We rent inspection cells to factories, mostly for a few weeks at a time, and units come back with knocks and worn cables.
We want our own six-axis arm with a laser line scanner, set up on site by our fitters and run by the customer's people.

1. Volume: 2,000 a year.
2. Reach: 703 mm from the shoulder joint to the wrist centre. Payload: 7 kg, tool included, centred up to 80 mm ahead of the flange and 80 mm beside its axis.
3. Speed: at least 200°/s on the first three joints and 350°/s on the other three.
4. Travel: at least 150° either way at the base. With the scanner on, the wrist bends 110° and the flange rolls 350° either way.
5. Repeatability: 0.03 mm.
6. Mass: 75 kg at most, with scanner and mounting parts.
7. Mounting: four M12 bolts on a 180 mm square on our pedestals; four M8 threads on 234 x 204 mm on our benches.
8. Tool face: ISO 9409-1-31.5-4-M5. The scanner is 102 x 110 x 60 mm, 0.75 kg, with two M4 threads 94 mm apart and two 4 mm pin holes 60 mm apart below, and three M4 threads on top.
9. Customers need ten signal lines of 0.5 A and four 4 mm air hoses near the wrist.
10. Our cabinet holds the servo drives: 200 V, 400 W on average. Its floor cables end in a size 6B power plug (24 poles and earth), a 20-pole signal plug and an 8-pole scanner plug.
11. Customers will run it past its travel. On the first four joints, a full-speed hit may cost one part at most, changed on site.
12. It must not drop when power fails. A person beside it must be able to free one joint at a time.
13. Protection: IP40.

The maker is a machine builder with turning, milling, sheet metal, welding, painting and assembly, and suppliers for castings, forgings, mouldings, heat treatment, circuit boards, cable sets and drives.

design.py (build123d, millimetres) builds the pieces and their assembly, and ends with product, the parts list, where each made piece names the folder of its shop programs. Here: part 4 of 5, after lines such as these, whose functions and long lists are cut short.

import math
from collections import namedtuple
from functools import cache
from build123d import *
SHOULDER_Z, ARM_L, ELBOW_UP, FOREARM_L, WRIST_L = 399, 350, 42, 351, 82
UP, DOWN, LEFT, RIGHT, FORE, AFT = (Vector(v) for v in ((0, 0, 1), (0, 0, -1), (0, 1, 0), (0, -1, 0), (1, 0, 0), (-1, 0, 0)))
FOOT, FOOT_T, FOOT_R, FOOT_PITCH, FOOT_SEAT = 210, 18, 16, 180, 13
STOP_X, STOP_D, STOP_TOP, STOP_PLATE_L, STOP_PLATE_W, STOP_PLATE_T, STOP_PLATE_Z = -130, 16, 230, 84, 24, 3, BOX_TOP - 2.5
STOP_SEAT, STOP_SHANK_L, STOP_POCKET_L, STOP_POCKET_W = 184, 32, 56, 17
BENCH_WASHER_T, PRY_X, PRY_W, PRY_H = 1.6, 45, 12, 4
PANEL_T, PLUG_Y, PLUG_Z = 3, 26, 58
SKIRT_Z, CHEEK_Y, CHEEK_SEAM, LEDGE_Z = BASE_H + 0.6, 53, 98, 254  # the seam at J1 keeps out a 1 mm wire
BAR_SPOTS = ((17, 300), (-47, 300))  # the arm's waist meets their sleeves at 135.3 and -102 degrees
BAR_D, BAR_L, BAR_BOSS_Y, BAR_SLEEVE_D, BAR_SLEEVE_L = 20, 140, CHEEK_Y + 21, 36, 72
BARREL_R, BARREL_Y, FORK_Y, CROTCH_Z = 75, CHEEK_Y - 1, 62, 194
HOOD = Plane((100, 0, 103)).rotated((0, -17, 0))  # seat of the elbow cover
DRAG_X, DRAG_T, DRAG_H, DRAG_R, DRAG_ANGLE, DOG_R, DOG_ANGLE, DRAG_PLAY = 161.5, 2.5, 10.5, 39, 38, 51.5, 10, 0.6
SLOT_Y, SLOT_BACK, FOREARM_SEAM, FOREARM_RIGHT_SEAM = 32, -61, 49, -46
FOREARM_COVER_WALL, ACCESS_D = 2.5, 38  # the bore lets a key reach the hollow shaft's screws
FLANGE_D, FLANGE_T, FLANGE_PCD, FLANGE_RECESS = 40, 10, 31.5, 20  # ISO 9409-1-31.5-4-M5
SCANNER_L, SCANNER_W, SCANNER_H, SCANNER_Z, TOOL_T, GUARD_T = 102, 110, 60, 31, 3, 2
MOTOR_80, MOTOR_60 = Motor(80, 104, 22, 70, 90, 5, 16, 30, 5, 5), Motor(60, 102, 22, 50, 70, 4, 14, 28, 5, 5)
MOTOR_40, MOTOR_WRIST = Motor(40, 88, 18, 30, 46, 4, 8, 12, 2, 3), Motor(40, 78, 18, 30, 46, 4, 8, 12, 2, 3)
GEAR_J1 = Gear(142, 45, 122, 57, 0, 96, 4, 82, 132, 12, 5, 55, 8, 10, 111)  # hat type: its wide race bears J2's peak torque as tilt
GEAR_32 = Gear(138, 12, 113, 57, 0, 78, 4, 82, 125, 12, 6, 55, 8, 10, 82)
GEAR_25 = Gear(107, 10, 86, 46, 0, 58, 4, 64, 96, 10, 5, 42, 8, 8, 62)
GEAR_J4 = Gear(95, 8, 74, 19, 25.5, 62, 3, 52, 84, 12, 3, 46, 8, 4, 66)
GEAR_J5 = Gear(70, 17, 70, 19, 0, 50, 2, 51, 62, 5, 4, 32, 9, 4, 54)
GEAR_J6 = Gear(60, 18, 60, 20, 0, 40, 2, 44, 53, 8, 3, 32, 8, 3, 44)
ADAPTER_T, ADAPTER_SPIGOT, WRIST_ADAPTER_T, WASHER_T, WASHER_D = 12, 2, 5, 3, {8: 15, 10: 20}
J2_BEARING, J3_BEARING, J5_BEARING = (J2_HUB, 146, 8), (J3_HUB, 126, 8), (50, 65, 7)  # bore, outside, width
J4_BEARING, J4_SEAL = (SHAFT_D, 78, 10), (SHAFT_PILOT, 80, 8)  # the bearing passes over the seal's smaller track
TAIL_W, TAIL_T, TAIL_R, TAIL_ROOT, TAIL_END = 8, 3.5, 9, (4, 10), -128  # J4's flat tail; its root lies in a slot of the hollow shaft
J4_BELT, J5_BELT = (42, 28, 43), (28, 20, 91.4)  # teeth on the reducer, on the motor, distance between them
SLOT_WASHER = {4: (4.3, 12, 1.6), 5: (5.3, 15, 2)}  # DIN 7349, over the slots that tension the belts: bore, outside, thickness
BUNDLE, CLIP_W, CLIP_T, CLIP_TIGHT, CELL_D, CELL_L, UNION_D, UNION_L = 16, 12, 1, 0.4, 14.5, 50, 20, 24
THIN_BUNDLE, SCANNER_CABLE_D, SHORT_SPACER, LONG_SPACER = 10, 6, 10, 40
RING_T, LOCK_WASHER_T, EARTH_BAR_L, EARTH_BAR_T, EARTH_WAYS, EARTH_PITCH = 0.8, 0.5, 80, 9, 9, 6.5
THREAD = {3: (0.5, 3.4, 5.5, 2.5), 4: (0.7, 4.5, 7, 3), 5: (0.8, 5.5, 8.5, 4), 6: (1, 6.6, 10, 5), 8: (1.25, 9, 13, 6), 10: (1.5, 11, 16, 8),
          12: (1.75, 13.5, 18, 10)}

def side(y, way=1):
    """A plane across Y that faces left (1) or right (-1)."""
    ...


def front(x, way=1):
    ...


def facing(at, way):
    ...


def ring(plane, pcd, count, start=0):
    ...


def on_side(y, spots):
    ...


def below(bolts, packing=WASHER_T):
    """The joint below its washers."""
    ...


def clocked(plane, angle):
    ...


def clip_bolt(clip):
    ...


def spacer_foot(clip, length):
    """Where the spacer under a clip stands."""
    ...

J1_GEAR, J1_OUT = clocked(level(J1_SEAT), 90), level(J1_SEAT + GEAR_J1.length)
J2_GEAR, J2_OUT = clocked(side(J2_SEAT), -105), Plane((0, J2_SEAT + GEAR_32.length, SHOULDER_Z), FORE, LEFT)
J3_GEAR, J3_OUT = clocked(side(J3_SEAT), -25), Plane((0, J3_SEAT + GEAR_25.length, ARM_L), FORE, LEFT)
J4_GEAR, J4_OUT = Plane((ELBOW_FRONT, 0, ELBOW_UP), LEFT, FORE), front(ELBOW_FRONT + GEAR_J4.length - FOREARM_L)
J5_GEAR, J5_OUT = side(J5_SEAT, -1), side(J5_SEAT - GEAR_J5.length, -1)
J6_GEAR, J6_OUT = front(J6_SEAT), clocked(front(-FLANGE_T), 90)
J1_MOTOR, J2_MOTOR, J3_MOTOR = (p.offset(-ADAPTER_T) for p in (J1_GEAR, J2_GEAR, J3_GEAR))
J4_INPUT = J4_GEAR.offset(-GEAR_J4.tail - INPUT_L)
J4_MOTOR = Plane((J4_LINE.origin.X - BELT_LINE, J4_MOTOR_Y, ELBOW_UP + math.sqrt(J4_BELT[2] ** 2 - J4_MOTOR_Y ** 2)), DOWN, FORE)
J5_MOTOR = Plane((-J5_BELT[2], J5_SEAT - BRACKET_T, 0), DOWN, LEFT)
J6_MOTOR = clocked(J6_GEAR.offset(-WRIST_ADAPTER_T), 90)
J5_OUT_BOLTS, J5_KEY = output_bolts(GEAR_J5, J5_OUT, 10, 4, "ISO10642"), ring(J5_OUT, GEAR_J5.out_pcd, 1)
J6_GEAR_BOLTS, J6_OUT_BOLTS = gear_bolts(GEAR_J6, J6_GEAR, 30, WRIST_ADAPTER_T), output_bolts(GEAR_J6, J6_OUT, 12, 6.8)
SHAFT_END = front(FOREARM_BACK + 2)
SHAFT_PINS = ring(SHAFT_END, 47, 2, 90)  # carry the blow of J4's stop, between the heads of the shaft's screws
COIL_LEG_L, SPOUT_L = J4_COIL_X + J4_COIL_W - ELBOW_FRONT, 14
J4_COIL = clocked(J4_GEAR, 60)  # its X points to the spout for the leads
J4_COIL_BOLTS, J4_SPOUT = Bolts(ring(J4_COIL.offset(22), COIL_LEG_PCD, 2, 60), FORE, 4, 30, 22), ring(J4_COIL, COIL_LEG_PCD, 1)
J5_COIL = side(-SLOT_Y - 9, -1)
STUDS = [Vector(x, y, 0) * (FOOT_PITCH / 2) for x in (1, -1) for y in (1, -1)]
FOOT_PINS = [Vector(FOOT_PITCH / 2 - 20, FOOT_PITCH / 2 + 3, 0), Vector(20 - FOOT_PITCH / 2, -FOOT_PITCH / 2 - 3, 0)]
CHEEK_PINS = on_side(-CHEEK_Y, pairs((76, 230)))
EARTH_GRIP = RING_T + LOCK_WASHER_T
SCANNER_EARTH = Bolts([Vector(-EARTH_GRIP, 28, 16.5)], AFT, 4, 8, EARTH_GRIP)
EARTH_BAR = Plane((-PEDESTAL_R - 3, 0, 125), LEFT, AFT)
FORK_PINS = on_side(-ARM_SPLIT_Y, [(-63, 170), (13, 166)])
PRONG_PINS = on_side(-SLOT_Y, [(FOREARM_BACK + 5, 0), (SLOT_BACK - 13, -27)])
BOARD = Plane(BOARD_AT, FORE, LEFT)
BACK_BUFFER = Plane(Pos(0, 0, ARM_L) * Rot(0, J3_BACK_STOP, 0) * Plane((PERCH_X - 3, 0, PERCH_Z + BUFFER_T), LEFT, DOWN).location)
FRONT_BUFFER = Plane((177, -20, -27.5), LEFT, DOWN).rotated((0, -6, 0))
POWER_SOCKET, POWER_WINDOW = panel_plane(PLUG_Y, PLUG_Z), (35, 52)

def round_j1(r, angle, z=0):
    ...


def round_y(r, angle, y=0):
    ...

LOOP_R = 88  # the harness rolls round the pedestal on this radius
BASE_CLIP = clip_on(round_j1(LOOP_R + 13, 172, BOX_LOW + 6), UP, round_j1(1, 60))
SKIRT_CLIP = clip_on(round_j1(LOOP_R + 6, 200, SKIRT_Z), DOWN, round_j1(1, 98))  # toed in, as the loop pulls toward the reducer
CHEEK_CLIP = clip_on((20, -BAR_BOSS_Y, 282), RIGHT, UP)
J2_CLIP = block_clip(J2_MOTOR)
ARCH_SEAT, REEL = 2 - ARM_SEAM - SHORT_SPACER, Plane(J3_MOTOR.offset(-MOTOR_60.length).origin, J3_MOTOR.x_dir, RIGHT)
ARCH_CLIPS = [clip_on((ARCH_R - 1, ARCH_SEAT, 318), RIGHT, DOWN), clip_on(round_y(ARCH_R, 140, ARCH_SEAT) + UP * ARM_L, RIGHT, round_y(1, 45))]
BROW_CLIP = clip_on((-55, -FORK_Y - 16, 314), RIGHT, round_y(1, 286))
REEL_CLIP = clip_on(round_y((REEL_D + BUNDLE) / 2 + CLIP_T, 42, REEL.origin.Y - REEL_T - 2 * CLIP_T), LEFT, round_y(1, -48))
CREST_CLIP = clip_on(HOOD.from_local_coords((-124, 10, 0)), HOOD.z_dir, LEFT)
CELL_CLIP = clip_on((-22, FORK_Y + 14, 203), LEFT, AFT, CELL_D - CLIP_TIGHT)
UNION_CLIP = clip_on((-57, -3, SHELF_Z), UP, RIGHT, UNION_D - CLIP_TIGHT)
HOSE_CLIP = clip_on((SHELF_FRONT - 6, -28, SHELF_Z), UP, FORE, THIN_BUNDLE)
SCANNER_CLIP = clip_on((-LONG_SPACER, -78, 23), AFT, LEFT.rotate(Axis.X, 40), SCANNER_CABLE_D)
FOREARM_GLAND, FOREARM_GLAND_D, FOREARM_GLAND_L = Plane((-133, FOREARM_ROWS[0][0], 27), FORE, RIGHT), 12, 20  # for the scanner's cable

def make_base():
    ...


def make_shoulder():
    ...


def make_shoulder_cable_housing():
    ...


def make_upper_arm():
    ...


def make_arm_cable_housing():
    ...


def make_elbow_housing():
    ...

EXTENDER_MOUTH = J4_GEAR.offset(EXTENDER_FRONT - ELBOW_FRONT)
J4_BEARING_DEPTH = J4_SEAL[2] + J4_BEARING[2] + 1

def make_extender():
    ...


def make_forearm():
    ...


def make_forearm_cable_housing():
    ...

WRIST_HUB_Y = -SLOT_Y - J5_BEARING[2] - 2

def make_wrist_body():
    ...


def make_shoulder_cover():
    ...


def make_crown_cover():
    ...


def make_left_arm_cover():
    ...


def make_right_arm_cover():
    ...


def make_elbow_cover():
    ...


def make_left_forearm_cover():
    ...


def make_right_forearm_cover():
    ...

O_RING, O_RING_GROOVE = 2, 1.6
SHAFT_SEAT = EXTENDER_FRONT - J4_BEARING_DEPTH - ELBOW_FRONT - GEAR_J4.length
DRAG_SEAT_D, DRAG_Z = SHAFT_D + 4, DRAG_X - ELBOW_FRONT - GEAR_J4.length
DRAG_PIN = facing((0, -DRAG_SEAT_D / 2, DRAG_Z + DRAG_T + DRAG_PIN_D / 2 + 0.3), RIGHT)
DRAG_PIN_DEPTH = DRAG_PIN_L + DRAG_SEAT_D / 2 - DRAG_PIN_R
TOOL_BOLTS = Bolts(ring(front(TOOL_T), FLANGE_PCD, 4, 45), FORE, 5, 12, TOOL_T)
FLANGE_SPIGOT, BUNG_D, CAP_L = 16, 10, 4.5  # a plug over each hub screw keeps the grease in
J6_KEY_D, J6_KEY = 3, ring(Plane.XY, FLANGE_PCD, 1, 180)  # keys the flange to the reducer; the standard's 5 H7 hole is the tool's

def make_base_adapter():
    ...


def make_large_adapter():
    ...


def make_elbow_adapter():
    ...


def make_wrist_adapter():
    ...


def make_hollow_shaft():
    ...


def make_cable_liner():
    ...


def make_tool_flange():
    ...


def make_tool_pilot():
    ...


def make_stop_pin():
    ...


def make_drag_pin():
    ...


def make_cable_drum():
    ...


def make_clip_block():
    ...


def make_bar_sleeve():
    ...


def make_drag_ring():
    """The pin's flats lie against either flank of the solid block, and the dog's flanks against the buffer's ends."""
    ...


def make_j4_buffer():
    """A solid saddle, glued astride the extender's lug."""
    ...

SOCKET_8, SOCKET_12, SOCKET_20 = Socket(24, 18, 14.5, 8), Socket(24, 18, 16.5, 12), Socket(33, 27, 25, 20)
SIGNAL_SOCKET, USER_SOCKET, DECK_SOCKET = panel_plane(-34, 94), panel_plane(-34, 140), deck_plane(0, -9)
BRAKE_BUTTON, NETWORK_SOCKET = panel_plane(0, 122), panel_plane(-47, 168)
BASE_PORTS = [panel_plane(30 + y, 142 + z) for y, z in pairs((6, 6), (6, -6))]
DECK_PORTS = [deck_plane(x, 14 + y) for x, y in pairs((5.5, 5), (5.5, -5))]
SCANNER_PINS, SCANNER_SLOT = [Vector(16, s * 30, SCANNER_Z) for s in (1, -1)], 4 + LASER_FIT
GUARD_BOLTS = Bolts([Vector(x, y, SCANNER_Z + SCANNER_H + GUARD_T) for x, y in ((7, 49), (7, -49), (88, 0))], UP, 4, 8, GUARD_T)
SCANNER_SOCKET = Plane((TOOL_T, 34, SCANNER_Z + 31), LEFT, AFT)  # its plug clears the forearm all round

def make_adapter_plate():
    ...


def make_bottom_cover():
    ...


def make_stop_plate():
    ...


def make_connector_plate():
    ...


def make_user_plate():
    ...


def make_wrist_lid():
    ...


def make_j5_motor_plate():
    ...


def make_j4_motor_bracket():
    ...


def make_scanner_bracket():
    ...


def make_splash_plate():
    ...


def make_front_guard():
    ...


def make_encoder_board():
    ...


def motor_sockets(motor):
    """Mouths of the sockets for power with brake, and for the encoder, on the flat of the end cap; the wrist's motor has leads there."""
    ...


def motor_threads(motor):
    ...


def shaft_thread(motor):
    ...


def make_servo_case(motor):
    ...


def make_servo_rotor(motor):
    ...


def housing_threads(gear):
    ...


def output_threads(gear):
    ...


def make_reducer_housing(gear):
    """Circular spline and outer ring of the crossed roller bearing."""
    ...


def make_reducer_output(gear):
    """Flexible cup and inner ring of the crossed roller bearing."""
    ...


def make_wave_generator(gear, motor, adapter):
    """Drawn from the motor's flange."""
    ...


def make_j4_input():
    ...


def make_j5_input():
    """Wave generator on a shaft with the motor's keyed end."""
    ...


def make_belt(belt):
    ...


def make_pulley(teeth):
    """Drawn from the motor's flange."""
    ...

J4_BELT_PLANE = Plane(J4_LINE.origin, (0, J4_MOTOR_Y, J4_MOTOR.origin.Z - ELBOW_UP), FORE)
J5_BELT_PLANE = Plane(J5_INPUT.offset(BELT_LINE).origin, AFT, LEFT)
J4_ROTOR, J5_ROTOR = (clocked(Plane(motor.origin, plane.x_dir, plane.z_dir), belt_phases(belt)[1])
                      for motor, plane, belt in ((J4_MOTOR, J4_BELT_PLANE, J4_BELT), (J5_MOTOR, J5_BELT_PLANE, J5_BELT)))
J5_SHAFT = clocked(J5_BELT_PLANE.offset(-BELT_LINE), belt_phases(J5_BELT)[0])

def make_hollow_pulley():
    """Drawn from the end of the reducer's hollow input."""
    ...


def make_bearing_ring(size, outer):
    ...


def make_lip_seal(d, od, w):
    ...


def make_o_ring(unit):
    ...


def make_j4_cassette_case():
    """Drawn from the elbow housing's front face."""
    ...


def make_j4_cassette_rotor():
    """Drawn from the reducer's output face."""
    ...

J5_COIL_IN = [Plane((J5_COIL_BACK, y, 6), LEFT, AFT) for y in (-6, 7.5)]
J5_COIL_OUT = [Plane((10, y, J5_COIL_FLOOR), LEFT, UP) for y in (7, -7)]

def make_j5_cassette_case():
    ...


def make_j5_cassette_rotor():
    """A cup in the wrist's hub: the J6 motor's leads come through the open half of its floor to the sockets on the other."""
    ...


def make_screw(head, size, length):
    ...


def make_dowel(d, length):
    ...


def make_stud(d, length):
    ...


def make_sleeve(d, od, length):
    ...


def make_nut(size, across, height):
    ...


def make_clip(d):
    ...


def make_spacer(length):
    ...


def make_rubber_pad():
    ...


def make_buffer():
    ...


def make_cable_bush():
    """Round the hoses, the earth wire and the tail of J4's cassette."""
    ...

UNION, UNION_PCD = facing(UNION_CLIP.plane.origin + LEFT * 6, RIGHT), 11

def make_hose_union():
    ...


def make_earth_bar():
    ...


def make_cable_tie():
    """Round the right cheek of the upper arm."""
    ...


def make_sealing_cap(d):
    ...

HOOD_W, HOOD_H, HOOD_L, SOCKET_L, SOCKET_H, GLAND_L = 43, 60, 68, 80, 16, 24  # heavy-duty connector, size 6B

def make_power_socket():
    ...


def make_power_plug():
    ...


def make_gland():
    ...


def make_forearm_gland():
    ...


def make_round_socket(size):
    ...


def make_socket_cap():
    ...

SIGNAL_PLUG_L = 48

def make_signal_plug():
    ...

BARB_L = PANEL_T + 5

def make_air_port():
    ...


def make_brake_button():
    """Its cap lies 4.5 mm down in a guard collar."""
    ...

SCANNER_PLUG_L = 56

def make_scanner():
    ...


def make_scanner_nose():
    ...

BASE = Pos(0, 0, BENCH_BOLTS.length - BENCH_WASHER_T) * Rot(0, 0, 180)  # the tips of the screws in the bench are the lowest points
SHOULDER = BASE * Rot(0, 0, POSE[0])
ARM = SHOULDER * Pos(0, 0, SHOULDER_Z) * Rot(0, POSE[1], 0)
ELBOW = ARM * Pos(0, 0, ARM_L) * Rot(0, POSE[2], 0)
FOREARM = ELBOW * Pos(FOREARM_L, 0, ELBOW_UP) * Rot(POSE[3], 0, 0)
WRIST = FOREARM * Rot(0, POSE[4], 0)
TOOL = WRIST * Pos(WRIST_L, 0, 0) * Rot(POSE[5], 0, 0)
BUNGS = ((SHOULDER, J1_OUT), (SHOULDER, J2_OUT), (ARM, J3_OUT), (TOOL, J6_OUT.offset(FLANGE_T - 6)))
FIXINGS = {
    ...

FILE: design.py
    "J6 reducer": ("wrist", WRIST, J6_GEAR_BOLTS), "J6 output": ("tool", TOOL, J6_OUT_BOLTS), "tool": ("tool", TOOL, TOOL_BOLTS),
    "guard": ("tool", TOOL, GUARD_BOLTS), "scanner clip": ("tool", TOOL, clip_bolt(SCANNER_CLIP)), "scanner earth": ("tool", TOOL, SCANNER_EARTH)}
LOCK_WASHERS = {fixing: f"Lock washer-{k}" for k, fixing in enumerate((f for f in FIXINGS if f.endswith(" earth")), 1)}


def screw_name(fixing):
    bolts = FIXINGS[fixing][2]
    return {"ISO4762": "Cap", "ISO7380": "Button", "ISO10642": "Countersunk"}[bolts.head] + f" screw M{bolts.size}x{bolts.length}"


def screws(name):
    return [frame * facing(p, b.way).location * make_screw(b.head, b.size, b.length)
            for fixing, (_, frame, b) in FIXINGS.items() if screw_name(fixing) == name for p in b.spots]


def screw_copies(fixing):
    owners = [other for other, (_, _, b) in FIXINGS.items() if screw_name(other) == screw_name(fixing) for _ in b.spots]
    return [f"{screw_name(fixing)}-{k}" for k, other in enumerate(owners, 1) if other == fixing]


def on(frame, plane, lift=0):
    return frame * plane.offset(lift).location


def spot(frame, *p):
    return [round(c, 3) for c in (frame * Pos(Vector(*p))).position]


def heading(frame, way):
    return [round(c, 6) for c in (frame * Pos(way)).position - frame.position]


def copies(name, *numbers):
    return [f"{name}-{k}" for k in numbers]


def put(names, frame, way, travel=300):
    return {"put": [names] if isinstance(names, str) else names, "from": heading(frame, way), "travel": travel}


def fasten(*fixings):
    return [put(screw_copies(f), FIXINGS[f][1], FIXINGS[f][2].way, FIXINGS[f][2].length + 30) for f in fixings]


def earthed(*fixings):
    return [step for f in fixings for step in (put(LOCK_WASHERS[f], FIXINGS[f][1], FIXINGS[f][2].way, 90), *fasten(f))]


def group(name, first, *steps):
    return {"group": name, "steps": [{"put": [first] if isinstance(first, str) else first}, *steps]}


def threaded(threads=(), male=False, pitch=None):
    listed = [{"male": male, "d": t.d, "pitch": pitch or THREAD[t.d][0], "from": p, "to": p - t.way * t.depth} for t in threads for p in t.spots]
    return {"threads": listed} if listed else {}


def made(names, material, finish, threads=()):
    return {name: {"folder": name.lower().replace(" ", "_"), "material": material, "finish": finish, **threaded(threads)} for name in names}


def bought(sold_as, material, finish, grams, threads=(), **kind):
    return {"bought": sold_as, "material": material, "finish": finish, "grams": grams, **threaded(threads, **kind)}


def banded(at, d, size, **more):
    """The band of a round fit, by a point on its axis."""
    return {"at": list(Vector(at)), "d": d, "size": size, **more}


def servo(watts, torque, motor, grams):
    name = f"AC servo motor {watts} W, 200 V, {torque} N m, {motor.frame} mm frame, with shaft seal, 24 V holding brake and multiturn absolute encoder"
    return {f"Servo motor {watts} W": bought(name, "steel", "black paint", 0.86 * grams, motor_threads(motor)),
            f"Servo rotor {watts} W": bought(name, "steel", "bright steel", 0.14 * grams, shaft_thread(motor))}


def reducer(label, name, gear, grams, input_threads=(), finish="grey steel"):
    return {f"{label} reducer housing": bought(name, "alloy steel", finish, 0.68 * grams, housing_threads(gear)),
            f"{label} reducer output": bought(name, "alloy steel", finish, 0.22 * grams, output_threads(gear)),
            f"{label} wave generator": bought(name, "alloy steel", "bright steel", 0.1 * grams, input_threads)}


def motor_copies(watts, k=1):
    return [f"Servo motor {watts} W-{k}", f"Servo rotor {watts} W-{k}"]


MOTORS = dict(J1=motor_copies(600), J2=motor_copies(600, 2), J3=motor_copies(400), J4=motor_copies(100), J5=motor_copies(100, 2), J6=motor_copies(80))
REDUCERS = {j: [f"{j} reducer housing-1", f"{j} reducer output-1", f"{j} wave generator-1"] for j in MOTORS}


def drive_unit(joint, frame, way, adapter, *seals):
    """Motor, adapter and reducer are joined on the bench. The seals are the motor's O-ring, the reducer's, and the plug over the hub's screw."""
    seal = lambda k, toward: [put(name, frame, toward, 40) for name in seals[k:k + 1]]
    return group(f"{joint} drive", adapter, *seal(0, -way), put(MOTORS[joint], frame, -way, 60), *fasten(f"{joint} motor"),
                 *seal(1, way), put(REDUCERS[joint], frame, way, 60), *fasten(*[f"{joint} adapter"] * bool(seals), f"{joint} hub"), *seal(2, way))


def washers(fixing, washer, grip=WASHER_T):
    _, frame, bolts = FIXINGS[fixing]
    return [on(frame, facing(p, bolts.way), -grip) * washer for p in bolts.spots]


def cassette(joint):
    return [f"{joint} cassette {which}-1" for which in ("case", "rotor")]


def bearing(joint):
    return [f"{joint} bearing {which} ring-1" for which in ("outer", "inner")]


def hinge(name, fixed, moving, frame, plane, span=None):
    return {"name": name, "type": "hinge", "on": fixed, "moves": moving, "at": spot(frame, plane.origin), "axis": heading(frame, plane.z_dir),
            **({"range": span} if span else {})}


# ---------------------------------------------------------------- wiring
# The controller, with its drives, brake output and stop button, stands in a cabinet of its own.
#   200 V three-phase, one drive an axis: power plug 1 to 18; 3.9 A to J1 and J2, 2.7 A to J3, 0.9 A to J4, J5 and J6
#   24 V brakes, 0.5 A a line at most: power plug 19 to 22 to J1 to J4, 23 to J5 and J6; their spliced return, 24, carries 2 A
#   brake release: signal plug 19 and 20 to the button; while it is held, the cabinet frees the one line that its key switch has chosen
#   24 V 0.1 A, six RS-485 pairs and the cell's voltage: signal plug to the encoder board, in two screened cables
#   5 V 0.4 A, 3.6 V backup and a pair of its own: encoder board to each encoder; the screens' drains are earthed by the board's screws
#   earth: the power plug's earth contact, 25, to the earth bar in the base; from there one wire each to shoulder, elbow and every motor;
#     a full-size flexible wire from elbow to forearm; from forearm to wrist body, and to J6's motor, five tracks each (10 A) of J5's cassette
#   for the user: ten lines of 0.5 A in screened twisted pairs, their screens on the sockets' shells, and four air hoses from base to forearm
#   for the scanner: 24 V 0.25 A and 100 Mbit Ethernet in three screened pairs, from the network socket in the base to a plug in the forearm
# The main harness goes into the base before the shoulder, is clipped link by link, and ends in the elbow at four plugs and a hose union.
# The conductors cross J4 and J5 in the cassettes. Only the hoses and the earth wire twist in J4, over a length that runs once round J3's motor
# to a clip; they come off union and ring for a new belt.
# The scanner's cable is clipped to its bracket and crosses J6 and J5 in a slack loop, to a gland in the right forearm cover.

MAIN_CLIPS = dict(base=(BASE, BASE_CLIP), skirt=(SHOULDER, SKIRT_CLIP), cheek=(SHOULDER, CHEEK_CLIP), barrel=(ARM, J2_CLIP), fork=(ARM, ARCH_CLIPS[0]),
                  arch=(ARM, ARCH_CLIPS[1]), brow=(ARM, BROW_CLIP), drum=(ELBOW, REEL_CLIP), crest=(ELBOW, CREST_CLIP))
COLOURS = ("red", "black", "orange", "brown", "blue", "white", "green", "yellow", "grey", "violet")
Feed = namedtuple("Feed", "frame motor flange wire earth amps brake brake_amps")
FEEDS = dict(J1=Feed(BASE, MOTOR_80, J1_MOTOR, "AWG20", "AWG20", 3.9, "J1_BRAKE", 0.4),
             J2=Feed(ARM, MOTOR_80, J2_MOTOR, "AWG20", "AWG20", 3.9, "J2_BRAKE", 0.4),
             J3=Feed(ELBOW, MOTOR_60, J3_MOTOR, "AWG20", "AWG20", 2.7, "J3_BRAKE", 0.3),
             J4=Feed(ELBOW, MOTOR_40, J4_MOTOR, "AWG24", "AWG20", 0.9, "J4_BRAKE", 0.25),
             J5=Feed(FOREARM, MOTOR_40, J5_MOTOR, "AWG24", "AWG18", 0.9, "WRIST_BRAKE", 0.25),
             J6=Feed(WRIST, MOTOR_WRIST, J6_MOTOR, "AWG24", "AWG18", 0.9, "WRIST_BRAKE", 0.25))
POWER_NETS = [*(f"{j}_{phase}" for j in FEEDS for phase in "UVW"), *dict.fromkeys(feed.brake for feed in FEEDS.values()), "BRAKE_0V", "PE"]
ENCODER_NETS = {j: ("+5V", "GND", "VBAT", "GND", f"{j}_A", f"{j}_B", "SCREEN") for j in FEEDS}
LINK_NETS = [(first, "GND", *(f"J{k}_{line}" for k in axes for line in "AB"), "SCREEN") for first, axes in (("+24V", "123"), ("SENSE", "456"))]
ENCODER_CABLE, ENCODER_PINS = ("7x0.08 screened twisted pair robot cable, the seventh its drain", 2.6), len(ENCODER_NETS["J1"])
USER_NETS = [f"USER{n}" for n in range(1, 11)]
SCANNER_NETS = ("SCAN_24V", "SCAN_0V", "TX+", "TX-", "RX+", "RX-", "SCAN_SCREEN")
# Cables that share a plug: kind and diameter, nets, amps.
USER_CABLES = [(ENCODER_CABLE, [*USER_NETS[:6], "USER_SCREEN"], 0.5),
               (("5x0.08 screened twisted pair robot cable, the fifth its drain", 2.3), [*USER_NETS[6:], "USER_SCREEN"], 0.5)]
SCANNER_CABLES = [(ENCODER_CABLE, SCANNER_NETS, 0.25)]
WRIST_ENCODER_CABLES = [(ENCODER_CABLE, ENCODER_NETS[j], 0.1) for j in ("J5", "J6")]
BOND = ("PE", "AWG18 PTFE flex green-yellow", 0)
ELBOW_PLUGS = {"wrist power": ("Micro-Fit 2x5", 9), "wrist encoders": ("Micro-Fit 2x7", 20), "wrist user": ("Micro-Fit 2x6", 31),
               "wrist scanner": ("Micro-Fit 2x4", 42)}  # kind, y


def end(copy, by, frame, plane, lift=0, **more):
    return {"on": copy, "by": by, "at": spot(frame, plane.offset(lift).origin), "out": heading(frame, plane.z_dir),
            "row": heading(frame, plane.x_dir), **more}


def open_end(frame, at, out, **more):
    return {"by": "open", "at": spot(frame, at), "out": heading(frame, out), **more}


def hold(frame, at, along, **how):
    return {"at": spot(frame, at), "along": heading(frame, along), **how}


def run(start, length, stop, frame=BASE, *points, cover=None):
    via = [start, length, *(spot(frame, p) for p in points), stop]
    return {"via": via, "cover": cover} if cover else via


def cable(kind, d, start, stop, nets, first=1, amps=0.1, far=1):
    return {"kind": kind, "d": d, "from": start, "to": stop,
            "cores": [[net, str(first + k), str(far + k), "green-yellow" if net == "PE" else COLOURS[k % 10], amps * (not net.endswith(("PE", "SCREEN")))]
                      for k, net in enumerate(nets)]}


def side_by_side(cables, start, stop, first=1):
    taken = [sum(len(nets) for _, nets, _ in cables[:k]) for k in range(len(cables))]
    return [cable(*kind, start, stop, nets, first + n, amps, 1 + n) for (kind, nets, amps), n in zip(cables, taken)]


def wire(conductor, start, stop):
    return [conductor[0], start, stop, *conductor[1:]]


def pin_to_pin(conductors, start, stop):
    return [wire(c, f"{start}.{n}", f"{stop}.{n}") for n, c in enumerate(conductors, 1)]


def motor_wires(j):
    """Net, wire and amps for pins 1 to 6 of a motor."""
    feed = FEEDS[j]
    return [*[(f"{j}_{phase}", f"{feed.wire} PTFE 600 V {colour}", feed.amps) for phase, colour in zip("UVW", ("red", "white", "black"))],
            ("PE", f"{feed.earth} PTFE green-yellow", 0), (feed.brake, "AWG24 PTFE yellow", feed.brake_amps),
            ("BRAKE_0V", "AWG24 PTFE blue", feed.brake_amps)]


WRIST_WIRES = [*motor_wires("J5")[:4], *motor_wires("J6")[:4], *[(net, size, 2 * amps) for net, size, amps in motor_wires("J5")[4:]]]


def plugs(j, copy, frame, mouths, columns=3, **more):
    return {name: end(copy, kind, frame, mouth, keyed="label with the axis number", **more)
            for name, kind, mouth in zip((j, f"{j} encoder"), (f"Micro-Fit 2x{columns}", "JST GH 7"), mouths)}


def motor_mouths(j):
    return on(FEEDS[j].frame, FEEDS[j].flange), [facing(p, LEFT) for p in motor_sockets(FEEDS[j].motor)]


def earth_ring(fixing, out):
    _, frame, bolt = FIXINGS[fixing]
    screw = screw_copies(fixing)[0]
    return {fixing: end(screw, "ring M4", frame, Plane(below(bolt, RING_T).spots[0], bolt.way, out), after=screw)}


def elbow_plugs(out, other, **more):
    return {name: {"by": kind, "at": spot(ELBOW, 50, y, 85), "out": heading(ELBOW, out), "row": heading(ELBOW, UP), "body": "elbow",
                   "mates": f"{other}.{name}", "after": screw_copies("J4 bracket")[0], **more} for name, (kind, y) in ELBOW_PLUGS.items()}


def scanner_coupling(out, other, **more):
    return {"coupling": {"by": "Micro-Fit 2x4", "at": spot(FOREARM, -136, 0, 28), "out": heading(FOREARM, out), "row": heading(FOREARM, FORE),
                         "body": "forearm", "mates": f"{other}.coupling", "after": "Left forearm cover-1", **more}}


def clip_hold(frame, clip, copy, **more):
    return hold(frame, clip.plane.origin, clip.plane.x_dir, by=copy, **more)


def hose_ends(frame, ports, first, union_face, after):
    return {**{f"air {k}": end(f"Air port-{first + k}", "fitting", frame, -plane, BARB_L) for k, plane in enumerate(ports)},
            **{f"union {k}": end("Hose union-1", "fitting", ELBOW, facing(p, UNION.z_dir * union_face), after=after)
               for k, p in enumerate(ring(UNION.offset(union_face * UNION_L / 2), UNION_PCD, 4, 45))}}


HOSES = [{"kind": "PU hose", "d": 4, "from": f"air {k}", "to": f"union {k}"} for k in range(4)]


def arm_harness():
    tail, label = PANEL_T + 2, "label with the socket's name"
    ends = {"power": end("Connector plate-1", "heavy-duty 25", BASE, -POWER_SOCKET, tail, drawn="Power socket-1", amps=10, fitted_in_place=True),
            "signal": end("Signal socket-1", "JST PHD 2x10", BASE, -SIGNAL_SOCKET, tail),
            "user": end("Round socket-1", "JST PHD 2x6", BASE, -USER_SOCKET, tail),
            "network": end("Network socket-1", "JST PHD 2x4", BASE, -NETWORK_SOCKET, tail),
            "button": end("Brake release button-1", "solder", BASE, -BRAKE_BUTTON, 18, pitch=5),
            "earth": end("Earth bar-1", "ferrule", BASE, Plane(EARTH_BAR.offset(4).origin, LEFT, DOWN), 4, pitch=EARTH_PITCH),
            **earth_ring("shoulder earth", DOWN), **earth_ring("elbow earth", AFT),
            **hose_ends(BASE, BASE_PORTS, 1, -1, "@right fork"), **elbow_plugs(AFT, "Elbow leads"),
            **{name: {"board": "Encoder board-1", "ref": ref, "keyed": label, "after": "@right cheek"}
               for name, ref in (("link", "J1"), ("lower axes", "J2"), ("upper axes", "J3"))},
            "box": hold(BASE, (-120, -22, 64), UP, by="splice"), "waist": hold(ARM, (-20, -18, 108), UP, by="splice", body="arm"),
            "nape": hold(ELBOW, (-22, -33, 54), Vector(0, 0.8, 0.6), by="splice", body="elbow")}
    for j, step in (("J1", "@J1 drive"), ("J2", "@right cheek"), ("J3", "@right fork"), ("J4", screw_copies("J4 bracket")[0])):
        ends |= plugs(j, MOTORS[j][0], *motor_mouths(j), **({"after": step} if j != "J1" else {}))
    earths = (f"earth.{n}" for n in range(1, EARTH_WAYS + 1))
    wires = [["PE", "power.25", next(earths), "AWG16 PTFE green-yellow"], wire(BOND, next(earths), "shoulder earth.1"),
             ["RELEASE_24V", "signal.19", "button.1", "AWG24 PTFE orange", 0.02], ["RELEASE", "signal.20", "button.2", "AWG24 PTFE grey", 0.02],
             *[["BRAKE_0V", start, stop, "AWG20 PTFE blue", amps]
               for start, stop, amps in (("power.24", "box.1", 1.85), ("box.1", "waist.1", 1.45), ("waist.1", "nape.1", 1.05))],
             wire(BOND, next(earths), "elbow earth.1")]
    for plug, splice in (("J1", "box"), ("J2", "waist"), ("J3", "nape"), ("J4", "nape"), ("wrist power", "nape")):
        for n, c in enumerate(motor_wires(plug) if plug in FEEDS else WRIST_WIRES, 1):
            start = next(earths) if c[0] == "PE" else f"{splice}.1" if c[0] == "BRAKE_0V" else f"power.{POWER_NETS.index(c[0]) + 1}"
            wires.append(wire(c, start, f"{plug}.{n}"))
    cables = [*[cable("9x0.08 screened twisted pair robot cable, the ninth its drain", 3, "link", "signal", nets, 1 + k * len(nets),
                      far=1 + k * len(nets)) for k, nets in enumerate(LINK_NETS)],
              *[cable(*ENCODER_CABLE, ("lower axes", "upper axes")[k // 3], f"{j} encoder", ENCODER_NETS[j], 1 + ENCODER_PINS * (k % 3))
                for k, j in enumerate(("J1", "J2", "J3", "J4"))],
              *side_by_side(WRIST_ENCODER_CABLES, "upper axes", "wrist encoders", 1 + ENCODER_PINS),
              *side_by_side(USER_CABLES, "user", "wrist user"), *side_by_side(SCANNER_CABLES, "network", "wrist scanner"), *HOSES]
    shut = dict(skirt="@shoulder", cheek="@right cheek", barrel=screw_copies("clip block")[0],
                **dict.fromkeys(("fork", "arch", "brow", "drum", "crest"), screw_copies("J3 clip")[0]))
    holds = {name: clip_hold(frame, clip, f"Cable clip-{k}", **({"after": shut[name]} if name in shut else {}))
             for k, (name, (frame, clip)) in enumerate(MAIN_CLIPS.items(), 1)}
    runs = [
        run("power", 120, "box", BASE, (-128, 24, 64), (-118, 4, 96), (-120, -18, 88)),
        run("signal", 125, "base", BASE, (-122, -38, 86), (-116, -36, 52), (-114, -14, 28)), run("user", 110, "box", BASE, (-124, -44, 132)),
        run("button", 70, "signal", BASE, (-124, -8, 118), (-128, -30, 104)), run("network", 135, "box", BASE, (-124, -50, 158)),
        run("earth", 90, "box", BASE, (-88, 0, 96), (-104, -8, 96), (-116, -20, 88)),
        *[run(f"air {k}", 130, "box", BASE, (-122, p.origin.Y - 12, p.origin.Z - 4)) for k, p in enumerate(BASE_PORTS)],
        run("box", 130, "J1", BASE, (-108, -12, 88), (-80, 5, 66)), run("box", 140, "J1 encoder", BASE, (-104, -22, 92), (-74, -10, 64)),
        run("box", 68, "base", BASE, (-116, -14, 36), cover="braid"),
        run("base", 640, "skirt", BASE, *[round_j1(LOOP_R, a, z)
                                          for a, z in ((140, 25), (83, 26), (40, 42), (14, 90), (14, 145), (40, 193), (83, 207), (135, 207),
                                                       (170, 208))], cover="braid"),
        run("skirt", 180, "cheek", SHOULDER, (-68, -64, 207), (-35, -86, 214), (2, -88, 236), cover="braid"),
        run("cheek", 80, "shoulder earth", SHOULDER, (14, -82, 262), (-4, -80, 256), (-20, -76, 266)),
        run("cheek", 200, "barrel", SHOULDER, (8, -94, 322), (-20, -110, 362), (-22, -121, 405), (-2, -117, 434), (12, -98, 446), cover="braid"),
        run("barrel", 100, "waist", ARM, (-14, -48, 51), (-15, -26, 64), cover="braid"),
        run("waist", 180, "J2", ARM, (0, -22, 66), (34, -26, 48), (48, -48, 20), (42, -76, 18)),
        run("waist", 205, "J2 encoder", ARM, (0, -16, 64), (40, -18, 42), (52, -44, 8), (46, -73, 5)),
        *[run("waist", length, plug, ARM, (-22, 10, 152), (-22, 60, 170), (x / 2 - 10, 98, 196), (x, 104, z))
          for plug, length, x, z in (("lower axes", 220, -22, 226), ("upper axes", 225, 6, 226), ("link", 235, -8, 238))],
        run("waist", 260, "fork", ARM, (-26, -27, 148), (-28, -54, 166), (-20, -90, 186), (0, -104, 220), (36, -104, 272), cover="braid"),
        run("fork", 148, "arch", ARM, (47, -103, 355), (33, -103, 384), (0, -103, 397), cover="braid"),
        run("arch", 75, "brow", ARM, (-50, -101, 360), (-57, -94, 338), cover="braid"),
        run("brow", 309, "drum", ARM, (-53, -84, 252), (-40, -80, 222), (-10, -78, 212), (20, -79, 234), (36, -82, 277), cover="braid"),
        run("drum", 100, "nape", ELBOW, (4, -82, 36), (-13, -66, 38), (-20, -48, 40), cover="braid"),
        run("nape", 195, "J3", ELBOW, (-34, -36, 30), (-44, -38, -10), (-24, -40, -38), (8, -44, -40), (21, -60, -36), (21, -72, -32)),
        run("nape", 190, "J3 encoder", ELBOW, (-36, -38, 30), (-47, -42, -10), (-28, -44, -38), (0, -50, -43), (10, -68, -38)),
        run("nape", 51, "crest"), run("crest", 95, "elbow earth", ELBOW, (-30, 38, 76), (-56, 44, 70), (-62, 41, 58)),
        *[run("crest", 75, f"union {k}", ELBOW, (-26, 34, 76), (-50, 36, 67)) for k in range(4)],
        run("crest", 64, "J4", ELBOW, (-12, 30, 72), (0, 18, 72)), run("crest", 110, "J4 encoder", ELBOW, (-28, 34, 80), (-14, 48, 88), (12, 40, 96), (10, 16, 92)),
        *[run("crest", 78, name, ELBOW, (-4, 36, 80)) for name in ELBOW_PLUGS]]
    return {"name": "Arm", "after": screw_copies("J1 reducer")[0], "ends": ends, "holds": holds, "runs": runs, "wires": wires, "cables": cables}


def elbow_leads():
    """Their crimped contacts pass the elbow housing's front wall before they go into the plugs."""
    spout = Plane(J4_SPOUT[0] + AFT * SPOUT_L, UP, AFT)
    ends = {f"{name} lead": end(cassette("J4")[0], "mould", ELBOW, Plane(p, UP, AFT)) for name, p in zip(ELBOW_PLUGS, ring(spout, 6, 4, 225))}
    return {"name": "Elbow leads", "after": "@shaft", "ends": ends | elbow_plugs(FORE, "Arm", fitted_in_place=True),
            "runs": [run(f"{name} lead", 62, name) for name in ELBOW_PLUGS], "wires": pin_to_pin(WRIST_WIRES, "wrist power lead", "wrist power"),
            "cables": [c for name, cables in zip(list(ELBOW_PLUGS)[1:], (WRIST_ENCODER_CABLES, USER_CABLES, SCANNER_CABLES))
                       for c in side_by_side(cables, f"{name} lead", name)]}

def motor_leads(*axes):
    return ([w for j in axes for w in pin_to_pin(motor_wires(j), f"{j} lead", j)],
            [cable(*ENCODER_CABLE, f"{j} encoder lead", f"{j} encoder", ENCODER_NETS[j]) for j in axes])


def forearm_leads():
    wires, cables = motor_leads("J5", "J6")
    ends = {f"{name} lead": end(cassette("J4")[1], "mould", FOREARM, facing(Vector(TAIL_END - back, 0, TAIL_T / 2 - TAIL_R), out),
                                TAIL_T / 2 if out is DOWN else TAIL_W / 2)
            for name, back, out in (("J5", 8, DOWN), ("J6", 2.5, DOWN), ("J5 encoder", 5.5, RIGHT), ("J6 encoder", 2, RIGHT), ("user", 10, RIGHT),
                                    ("scanner", 4, LEFT))}
    ends |= {**plugs("J5", MOTORS["J5"][0], *motor_mouths("J5"), after="Forearm cable housing-1"), **earth_ring("J5 earth", FORE),
             **plugs("J6", cassette("J5")[0], on(FOREARM, J5_COIL), J5_COIL_IN, 4, after=screw_copies("J5 cassette")[0]),
             "deck": end("Round socket-2", "JST PHD 2x6", FOREARM, -DECK_SOCKET, PANEL_T + 2), **scanner_coupling(LEFT, "Scanner")}
    runs = [run("J5 lead", 75, "J5", FOREARM, (-136, -12, -24), (-130, -34, -16)),
            run("J5 encoder lead", 60, "J5 encoder", FOREARM, (-132, -28, 0)),
            run("J6 lead", 125, "J6", FOREARM, (-122, -8, -26), (-98, -30, -28), (-84, -48, -24), (-66, -48, -10)),
            run("J6 encoder lead", 130, "J6 encoder", FOREARM, (-126, -22, 6), (-112, -36, 25), (-88, -47, 25), (-68, -47, 10)),
            run("user lead", 105, "deck", FOREARM, (-138, -28, -2), (-134, -38, 14), (-126, -24, 24), (-119, -11, 32)),
            run("scanner lead", 72, "coupling", FOREARM, (-133, 24, -2), (-136, 29, 18)),
            run("J5 earth", 125, "J6", FOREARM, (-94, 20, -30), (-92, -30, -27), (-84, -46, -24), (-66, -48, -10))]
    return {"name": "Forearm leads", "after": "Cable bush-1", "ends": ends, "runs": runs, "wires": [*wires, wire(BOND, "J5 earth.1", "J6.8")],
            "cables": [*cables, *side_by_side(USER_CABLES, "user lead", "deck"), *side_by_side(SCANNER_CABLES, "scanner lead", "coupling")]}


def wrist_leads():
    (wires, cables), (frame, mouths) = motor_leads("J6"), motor_mouths("J6")
    ends = {f"{name} lead": end(MOTORS["J6"][0], "mould", frame, mouth) for name, mouth in zip(("J6", "J6 encoder"), mouths)}
    return {"name": "Wrist leads", "after": screw_copies("J5 cassette")[0], "wires": [*wires, wire(BOND, "J6.8", "wrist earth.1")], "cables": cables,
            "ends": ends | plugs("J6", cassette("J5")[1], on(WRIST, J5_COIL), J5_COIL_OUT, 4) | earth_ring("wrist earth", RIGHT),
            "runs": [*[run(f"{name} lead", 70, name, WRIST, (-15, -36, z), (-3, -48, z)) for name, z in (("J6", 7), ("J6 encoder", -7))],
                     run("wrist earth", 80, "J6", WRIST, (-2, -20, 28), (-5, -25, 16), (-5, -42, 14), (3, -49, 11))]}


def forearm_hoses():
    ends = hose_ends(FOREARM, DECK_PORTS, 5, 1, "Cable bush-1") | earth_ring("J4 earth", AFT) | earth_ring("forearm earth", UP)
    loop = [round_y(52, angle, -angle / 15) + DOWN * 8 for angle in range(90, 390, 45)]
    return {"name": "Forearm hoses", "after": "Cable bush-1", "ends": ends, "cables": HOSES, "wires": pin_to_pin([BOND], "J4 earth", "forearm earth"),
            "holds": {"shelf": clip_hold(ELBOW, HOSE_CLIP, "Hose clip-1"), "bush": hold(FOREARM, SHAFT_END.offset(4).origin, FORE, by="Cable bush-1")},
            "runs": [*[run(f"union {k}", length, "shelf") for k, length in enumerate((34, 42, 39, 32))],
                     run("J4 earth", 105, "shelf", ELBOW, (-64, 24, 60), (-66, 10, 73), (-64, -16, 70), (-52, -28, 60)),
                     run("bush", 570, "shelf", ELBOW, (150, 0, ELBOW_UP), (72, 0, ELBOW_UP), *loop, (44, -26, 28), (10, -28, 52)),
                     run("bush", 50, "forearm earth", FOREARM, (-137, 12, 0), (-133, 28, -4)),
                     *[run("bush", 105, f"air {k}", FOREARM, (-126, 4, -10), (-122, 22, -10), (p.origin.X - 4, p.origin.Y + 10, 12)) for k, p in enumerate(DECK_PORTS)]]}


def scanner_cable():
    """It slides in the gland until the cover is shut and the gland tightened."""
    ends = {"plug": end("Scanner socket-1", "M12 8", TOOL, SCANNER_SOCKET, SCANNER_PLUG_L, drawn="Scanner plug-1", after="Scanner plug-1"),
            **scanner_coupling(RIGHT, "Forearm leads", fitted_in_place=True)}
    holds = {"bracket": clip_hold(TOOL, SCANNER_CLIP, "Scanner clip-1", after="Scanner plug-1"),
             "gland": hold(FOREARM, FOREARM_GLAND.offset(8).origin, LEFT, by="Cable gland-1", after=screw_copies("right forearm cover")[0])}
    runs = [run("plug", 235, "bracket", TOOL, (-75, 32, 69), (-91, 28, 87), (-93, 18, 109), (-75, 0, 111), (-56, -25, 90), (-49, -50, 65)),
            run("bracket", 780, "gland", FOREARM, (38, -130, -20), (45, -290, -20), (-45, -410, 10), (-135, -290, 27), (-133, -150, 27)),
            run("gland", 57, "coupling")]
    return {"name": "Scanner", "after": "Left forearm cover-1", "ends": ends, "holds": holds, "runs": runs,
            "cables": [cable("7x0.14 screened twisted pair robot cable black, the seventh its drain", SCANNER_CABLE_D, "plug", "coupling",
                             SCANNER_NETS, amps=0.25)]}


def harnesses():
    gland = POWER_SOCKET.offset(SOCKET_H + HOOD_L + GLAND_L)
    floor_cable = cable("25x1 screened cable 600 V grey", 20, "plug", "cabinet", POWER_NETS, amps=3.9)
    floor_nets = [*LINK_NETS[0], *LINK_NETS[1], "RELEASE_24V", "RELEASE"]
    return [
        arm_harness(), elbow_leads(), forearm_leads(), wrist_leads(), forearm_hoses(), scanner_cable(),
        {"name": "Battery", "after": "@connector plate", "runs": [run("cell", 70, "board", ARM, (-56, 90, 215), (-46, 98, 240), cover="twisted")],
         "ends": {"cell": end("Backup battery-1", "lead", ARM, facing(CELL_CLIP.plane.origin, AFT), CELL_L / 2, pitch=2),
                  "board": {"board": "Encoder board-1", "ref": "J4"}},
         "wires": [["CELL", "cell.1", "board.1", "AWG26 red", 0.01], ["GND", "cell.2", "board.2", "AWG26 black", 0.01]]},
        {"name": "Floor power", "runs": [run("plug", 55, "cabinet")], "cables": [floor_cable],
         "ends": {"plug": end("Power socket-1", "heavy-duty 25", BASE, gland, drawn="Power gland-1", amps=10),
                  "cabinet": open_end(BASE, gland.offset(55).origin, FORE)}},
        {"name": "Floor signal", "runs": [run("plug", 80, "cabinet", BASE, (-238, -30, 84))],
         "cables": [cable("20x0.08 screened twisted pair cable grey", 6.5, "plug", "cabinet", floor_nets)],
         "ends": {"plug": end("Signal socket-1", "push-pull 20", BASE, SIGNAL_SOCKET, SIGNAL_PLUG_L, drawn="Signal plug-1"),
                  "cabinet": open_end(BASE, (-250, -24, 45), UP)}},
        {"name": "Floor network", "runs": [run("plug", 12, "computer")],
         "cables": [cable("7x0.14 screened twisted pair cable grey, the seventh its drain", 6, "plug", "computer", SCANNER_NETS, amps=0.25)],
         "ends": {"plug": end("Network socket-1", "push-pull 8", BASE, NETWORK_SOCKET, SIGNAL_PLUG_L, drawn="Network plug-1"),
                  "computer": open_end(BASE, NETWORK_SOCKET.offset(SIGNAL_PLUG_L + 12).origin, FORE)}},
        {"name": "Scanner earth", "runs": [run("shell", 26, "scanner earth")], "wires": [["PE", "shell.1", "scanner earth.1", "AWG22 green-yellow"]],
         "ends": {"shell": end("Scanner socket-1", "solder", TOOL, facing(SCANNER_SOCKET.offset(1).origin, DOWN), 11, after="@scanner"),
                  **earth_ring("scanner earth", UP)}, "after": screw_copies("scanner earth")[0]}]


if __name__ == "__main__":
    shoulder_cover = make_shoulder_cover()
    assembly = Compound(children=[
        BASE * make_adapter_plate(),  # Adapter plate-1
        BASE * make_base(),  # Base-1
        *[BASE * Pos(p + UP * 41) * make_stud(12, 60) for p in STUDS],  # Foot stud
        *[BASE * Pos(p + UP * FOOT_SEAT) * make_sleeve(13, 24, 2.5) for p in STUDS],  # Foot washer
        *[BASE * Pos(p + UP * (FOOT_SEAT + 2.5)) * make_nut(12, 18, 10.8) for p in STUDS],  # Foot nut
        *[BASE * Pos(p + DOWN * 9) * make_dowel(6, 16) for p in FOOT_PINS],  # Dowel 6x16
        BASE * make_bottom_cover(),  # Bottom cover-1
        BASE * make_connector_plate(),  # Connector plate-1
        BASE * make_rubber_pad(),  # Rubber pad-1
        BASE * Pos(STOP_X, 0, STOP_SEAT) * make_stop_pin(),  # Stop pin-1
        BASE * make_stop_plate(),  # Stop plate-1
        *washers("bench", make_sleeve(8.4, 16, BENCH_WASHER_T), BENCH_WASHER_T),  # Bench washer
        on(BASE, POWER_SOCKET) * make_power_socket(),  # Power socket-1
        on(BASE, POWER_SOCKET, SOCKET_H) * make_power_plug(),  # Power plug-1
        on(BASE, POWER_SOCKET, SOCKET_H + HOOD_L) * make_gland(),  # Power gland-1
        on(BASE, SIGNAL_SOCKET) * make_round_socket(SOCKET_20),  # Signal socket-1
        *[on(frame, plane) * make_round_socket(SOCKET_12) for frame, plane in ((BASE, USER_SOCKET), (FOREARM, DECK_SOCKET))],  # Round socket
        on(BASE, SIGNAL_SOCKET) * make_signal_plug(),  # Signal plug-1
        on(BASE, NETWORK_SOCKET) * make_round_socket(SOCKET_8),  # Network socket-1
        on(BASE, NETWORK_SOCKET) * make_signal_plug(),  # Network plug-1
        on(FOREARM, DECK_SOCKET) * make_socket_cap(),  # Socket cap-1
        *[on(frame, plane) * make_air_port() for frame, planes in ((BASE, BASE_PORTS), (FOREARM, DECK_PORTS)) for plane in planes],  # Air port
        on(BASE, BRAKE_BUTTON) * make_brake_button(),  # Brake release button-1
        on(BASE, BRAKE_BUTTON, -PANEL_T - 3) * make_nut(12, 14, 3),  # Button nut-1
        on(BASE, EARTH_BAR) * make_earth_bar(),  # Earth bar-1
        *[w for f in LOCK_WASHERS for w in washers(f, make_sleeve(4.3, 8, LOCK_WASHER_T), EARTH_GRIP)],  # Lock washer
        *[w for f in ("J1 output", "J2 output") for w in washers(f, make_sleeve(10.5, WASHER_D[10], WASHER_T))],  # Hard washer M10
        *washers("J3 output", make_sleeve(8.4, WASHER_D[8], WASHER_T)),  # Hard washer M8
        *washers("J4 bracket", make_sleeve(*SLOT_WASHER[5]), SLOT_WASHER[5][2]),  # Thick washer M5
        *washers("J5 plate", make_sleeve(*SLOT_WASHER[4]), SLOT_WASHER[4][2]),  # Thick washer M4
        *[on(frame, clip.plane) * make_clip(BUNDLE) for frame, clip in MAIN_CLIPS.values()],  # Cable clip
        on(ELBOW, HOSE_CLIP.plane) * make_clip(HOSE_CLIP.d),  # Hose clip-1
        on(TOOL, SCANNER_CLIP.plane) * make_clip(SCANNER_CLIP.d),  # Scanner clip-1
        *[on(ARM, spacer_foot(clip, SHORT_SPACER)) * make_spacer(SHORT_SPACER) for clip in ARCH_CLIPS],  # Short spacer
        on(TOOL, spacer_foot(SCANNER_CLIP, LONG_SPACER)) * make_spacer(LONG_SPACER),  # Long spacer-1
        on(ARM, J2_MOTOR) * make_clip_block(),  # Clip block-1
        on(ELBOW, REEL) * make_cable_drum(),  # Cable drum-1
        *[on(frame, plane) * make_servo_case(MOTOR_80) for frame, plane in ((BASE, J1_MOTOR), (ARM, J2_MOTOR))],  # Servo motor 600 W
        *[on(frame, plane) * make_servo_rotor(MOTOR_80) for frame, plane in ((BASE, J1_MOTOR), (ARM, J2_MOTOR))],  # Servo rotor 600 W
        on(BASE, J1_MOTOR) * make_base_adapter(),  # Base adapter-1
        on(ARM, J2_MOTOR) * make_large_adapter(),  # Large adapter-1
        *[on(frame, plane, -O_RING_GROOVE / 2) * make_o_ring(GEAR_32) for frame, plane in ((BASE, J1_GEAR), (ARM, J2_GEAR))],  # Large O-ring
        *[on(frame, plane, O_RING_GROOVE / 2) * make_o_ring(MOTOR_80) for frame, plane in ((BASE, J1_MOTOR), (ARM, J2_MOTOR))],  # Large motor O-ring
        *[on(frame, plane, -CAP_L - 0.5) * make_sealing_cap(BUNG_D) for frame, plane in BUNGS],  # Sealing plug
        on(BASE, J1_GEAR) * make_reducer_housing(GEAR_J1),  # J1 reducer housing-1
        on(SHOULDER, J1_OUT, -GEAR_J1.length) * make_reducer_output(GEAR_J1),  # J1 reducer output-1
        on(BASE, J1_MOTOR) * make_wave_generator(GEAR_J1, MOTOR_80, ADAPTER_T),  # J1 wave generator-1
        SHOULDER * make_shoulder(),  # Shoulder-1
        SHOULDER * make_shoulder_cable_housing(),  # Shoulder cable housing-1
        *[on(SHOULDER, facing(p, LEFT), -8) * make_dowel(6, 16) for p in CHEEK_PINS],  # Dowel 6x16
        *[SHOULDER * Rot(0, 0, turn) * shoulder_cover for turn in (0, 180)],  # Shoulder cover
        SHOULDER * make_crown_cover(),  # Crown cover-1
        on(ARM, J2_GEAR) * make_reducer_housing(GEAR_32),  # J2 reducer housing-1
        on(SHOULDER, J2_OUT, -GEAR_32.length) * make_reducer_output(GEAR_32),  # J2 reducer output-1
        on(ARM, J2_MOTOR) * make_wave_generator(GEAR_32, MOTOR_80, ADAPTER_T),  # J2 wave generator-1
        on(SHOULDER * Pos(0, 0, SHOULDER_Z), side(-CHEEK_Y, -1)) * make_bearing_ring(J2_BEARING, True),  # J2 bearing outer ring-1
        on(ARM, side(-CHEEK_Y, -1)) * make_bearing_ring(J2_BEARING, False),  # J2 bearing inner ring-1
        *[on(SHOULDER, facing(p, LEFT)) * make_dowel(BAR_D, BAR_L) for p in on_side(-BAR_L / 2, BAR_SPOTS)],  # Dowel 20x140
        *[on(SHOULDER, facing(p, LEFT)) * make_bar_sleeve() for p in on_side(-BAR_SLEEVE_L / 2, BAR_SPOTS)],  # Bar sleeve
        *[on(frame, seat) * make_buffer() for frame, seat in ((ARM, BACK_BUFFER), (ELBOW, FRONT_BUFFER))],  # J3 buffer
        ARM * make_upper_arm(),  # Upper arm-1
        ARM * make_arm_cable_housing(),  # Arm cable housing-1
        *[on(ARM, facing(p, LEFT), -8) * make_dowel(6, 16) for p in FORK_PINS],  # Dowel 6x16
        ARM * make_left_arm_cover(),  # Left arm cover-1
        ARM * make_right_arm_cover(),  # Right arm cover-1
        ARM * make_cable_tie(),  # Cable tie-1
        on(ARM, BOARD) * make_encoder_board(),  # Encoder board-1
        on(ARM, facing(CELL_CLIP.plane.origin, FORE), -CELL_L / 2) * make_dowel(CELL_D, CELL_L),  # Backup battery-1
        on(ARM, CELL_CLIP.plane) * make_clip(CELL_CLIP.d),  # Battery clip-1
        on(ELBOW, J3_MOTOR) * make_servo_case(MOTOR_60),  # Servo motor 400 W-1
        on(ELBOW, J3_MOTOR) * make_servo_rotor(MOTOR_60),  # Servo rotor 400 W-1
        on(ELBOW, J3_MOTOR) * make_elbow_adapter(),  # Elbow adapter-1
        on(ELBOW, J3_GEAR, -O_RING_GROOVE / 2) * make_o_ring(GEAR_25),  # Elbow O-ring-1
        on(ELBOW, J3_MOTOR, O_RING_GROOVE / 2) * make_o_ring(MOTOR_60),  # Elbow motor O-ring-1
        on(ELBOW, J3_GEAR) * make_reducer_housing(GEAR_25),  # J3 reducer housing-1
        on(ARM, J3_OUT, -GEAR_25.length) * make_reducer_output(GEAR_25),  # J3 reducer output-1
        on(ELBOW, J3_MOTOR) * make_wave_generator(GEAR_25, MOTOR_60, ADAPTER_T),  # J3 wave generator-1
        on(ARM * Pos(0, 0, ARM_L), side(-FORK_Y, -1)) * make_bearing_ring(J3_BEARING, True),  # J3 bearing outer ring-1
        on(ELBOW, side(-FORK_Y, -1)) * make_bearing_ring(J3_BEARING, False),  # J3 bearing inner ring-1
        ELBOW * make_elbow_housing(),  # Elbow housing-1
        on(ELBOW, HOOD) * make_elbow_cover(),  # Elbow cover-1
        ELBOW * make_extender(),  # Extender-1
        ELBOW * make_j4_motor_bracket(),  # J4 motor bracket-1
        *[on(frame, plane) * make_servo_case(MOTOR_40) for frame, plane in ((ELBOW, J4_MOTOR), (FOREARM, J5_MOTOR))],  # Servo motor 100 W
        *[on(frame, plane) * make_servo_rotor(MOTOR_40) for frame, plane in ((ELBOW, J4_ROTOR), (FOREARM, J5_ROTOR))],  # Servo rotor 100 W
        *[on(frame, plane) * make_pulley(J4_BELT[1]) for frame, plane in ((ELBOW, J4_ROTOR), (FOREARM, J5_SHAFT))],  # Pulley 28 teeth
        on(FOREARM, J5_ROTOR) * make_pulley(J5_BELT[1]),  # Pulley 20 teeth-1
        on(ELBOW, J4_INPUT) * make_hollow_pulley(),  # Pulley 42 teeth-1
        on(ELBOW, J4_BELT_PLANE) * make_belt(J4_BELT),  # J4 belt-1
        on(ELBOW, J4_GEAR) * make_reducer_housing(GEAR_J4),  # J4 reducer housing-1
        on(FOREARM, J4_OUT, -GEAR_J4.length) * make_reducer_output(GEAR_J4),  # J4 reducer output-1
        on(ELBOW, J4_GEAR) * make_j4_input(),  # J4 wave generator-1
        on(FOREARM, J4_OUT) * make_hollow_shaft(),  # Hollow shaft-1
        *[on(FOREARM, facing(p, FORE), -7) * make_dowel(6, 16) for p in SHAFT_PINS],  # Dowel 6x16
        on(FOREARM, -J4_OUT) * make_cable_liner(),  # Cable liner-1
        on(FOREARM, clocked(J4_OUT, 90), DRAG_Z) * make_drag_ring(),  # Drag ring-1
        on(on(FOREARM, J4_OUT), DRAG_PIN, -DRAG_PIN_DEPTH) * make_drag_pin(),  # Drag pin-1
        on(ELBOW, Plane((DRAG_X, 0, ELBOW_UP), DOWN, FORE)) * make_j4_buffer(),  # J4 buffer-1
        on(ELBOW, J4_COIL) * make_j4_cassette_case(),  # J4 cassette case-1
        on(FOREARM, J4_OUT) * make_j4_cassette_rotor(),  # J4 cassette rotor-1
        on(ELBOW, UNION) * make_hose_union(),  # Hose union-1
        on(ELBOW, UNION_CLIP.plane) * make_clip(UNION_CLIP.d),  # Union clip-1
        on(ELBOW, EXTENDER_MOUTH, -J4_BEARING_DEPTH) * make_bearing_ring(J4_BEARING, True),  # J4 bearing outer ring-1
        on(FOREARM, J4_OUT, SHAFT_SEAT) * make_bearing_ring(J4_BEARING, False),  # J4 bearing inner ring-1
        on(ELBOW, -EXTENDER_MOUTH, 0.5) * make_lip_seal(*J4_SEAL),  # J4 lip seal-1
        FOREARM * make_forearm(),  # Forearm-1
        FOREARM * make_forearm_cable_housing(),  # Forearm cable housing-1
        *[on(FOREARM, facing(p, LEFT), -6) * make_dowel(4, 12) for p in PRONG_PINS],  # Dowel 4x12
        FOREARM * make_left_forearm_cover(),  # Left forearm cover-1
        FOREARM * make_right_forearm_cover(),  # Right forearm cover-1
        FOREARM * make_user_plate(),  # User plate-1
        on(FOREARM, FOREARM_GLAND) * make_forearm_gland(),  # Cable gland-1
        on(FOREARM, FOREARM_GLAND, -FOREARM_COVER_WALL - 3) * make_nut(FOREARM_GLAND_D, 15, 3),  # Gland nut-1
        on(FOREARM, SHAFT_END) * make_cable_bush(),  # Cable bush-1
        on(FOREARM, front(SLOT_BACK - 6)) * make_sealing_cap(ACCESS_D),  # Sealing cap-1
        on(FOREARM, J5_COIL) * make_j5_cassette_case(),  # J5 cassette case-1
        on(WRIST, J5_COIL) * make_j5_cassette_rotor(),  # J5 cassette rotor-1
        FOREARM * make_j5_motor_plate(),  # J5 motor plate-1
        on(FOREARM, J5_BELT_PLANE) * make_belt(J5_BELT),  # J5 belt-1
        on(FOREARM, J5_GEAR) * make_reducer_housing(GEAR_J5),  # J5 reducer housing-1
        on(WRIST, J5_OUT, -GEAR_J5.length) * make_reducer_output(GEAR_J5),  # J5 reducer output-1
        on(FOREARM, J5_SHAFT) * make_j5_input(),  # J5 wave generator-1
        on(FOREARM, side(WRIST_HUB_Y)) * make_bearing_ring(J5_BEARING, True),  # J5 bearing outer ring-1
        on(WRIST, side(WRIST_HUB_Y)) * make_bearing_ring(J5_BEARING, False),  # J5 bearing inner ring-1
        WRIST * make_wrist_body(),  # Wrist body-1
        on(WRIST, facing(J5_KEY[0], LEFT), -J5_OUT_BOLTS.grip) * make_dowel(4, 8),  # Dowel 4x8-1
        WRIST * make_wrist_lid(),  # Wrist lid-1
        on(WRIST, J6_MOTOR) * make_servo_case(MOTOR_WRIST),  # Servo motor 80 W-1
        on(WRIST, J6_MOTOR) * make_servo_rotor(MOTOR_WRIST),  # Servo rotor 80 W-1
        on(WRIST, J6_MOTOR) * make_wrist_adapter(),  # Wrist adapter-1
        on(WRIST, J6_GEAR) * make_reducer_housing(GEAR_J6),  # J6 reducer housing-1
        on(TOOL, J6_OUT, -GEAR_J6.length) * make_reducer_output(GEAR_J6),  # J6 reducer output-1
        on(WRIST, J6_MOTOR) * make_wave_generator(GEAR_J6, MOTOR_WRIST, WRIST_ADAPTER_T),  # J6 wave generator-1
        on(TOOL, J6_OUT) * make_tool_flange(),  # Tool flange-1
        on(TOOL, J6_OUT, -4) * Pos(J6_KEY[0]) * make_dowel(J6_KEY_D, 8),  # Dowel 3x8-1
        on(TOOL, facing(Vector(TOOL_T, 0, FLANGE_PCD / 2), AFT)) * make_dowel(5, 8),  # Dowel 5x8-1
        on(TOOL, front(0)) * make_tool_pilot(),  # Tool pilot-1
        *[TOOL * Pos(p + DOWN * 6) * make_dowel(4, 12) for p in SCANNER_PINS],  # Dowel 4x12
        TOOL * make_scanner_bracket(),  # Scanner bracket-1
        TOOL * make_splash_plate(),  # Splash plate-1
        TOOL * make_front_guard(),  # Front guard-1
        TOOL * make_scanner(),  # Scanner-1
        TOOL * make_scanner_nose(),  # Scanner nose-1
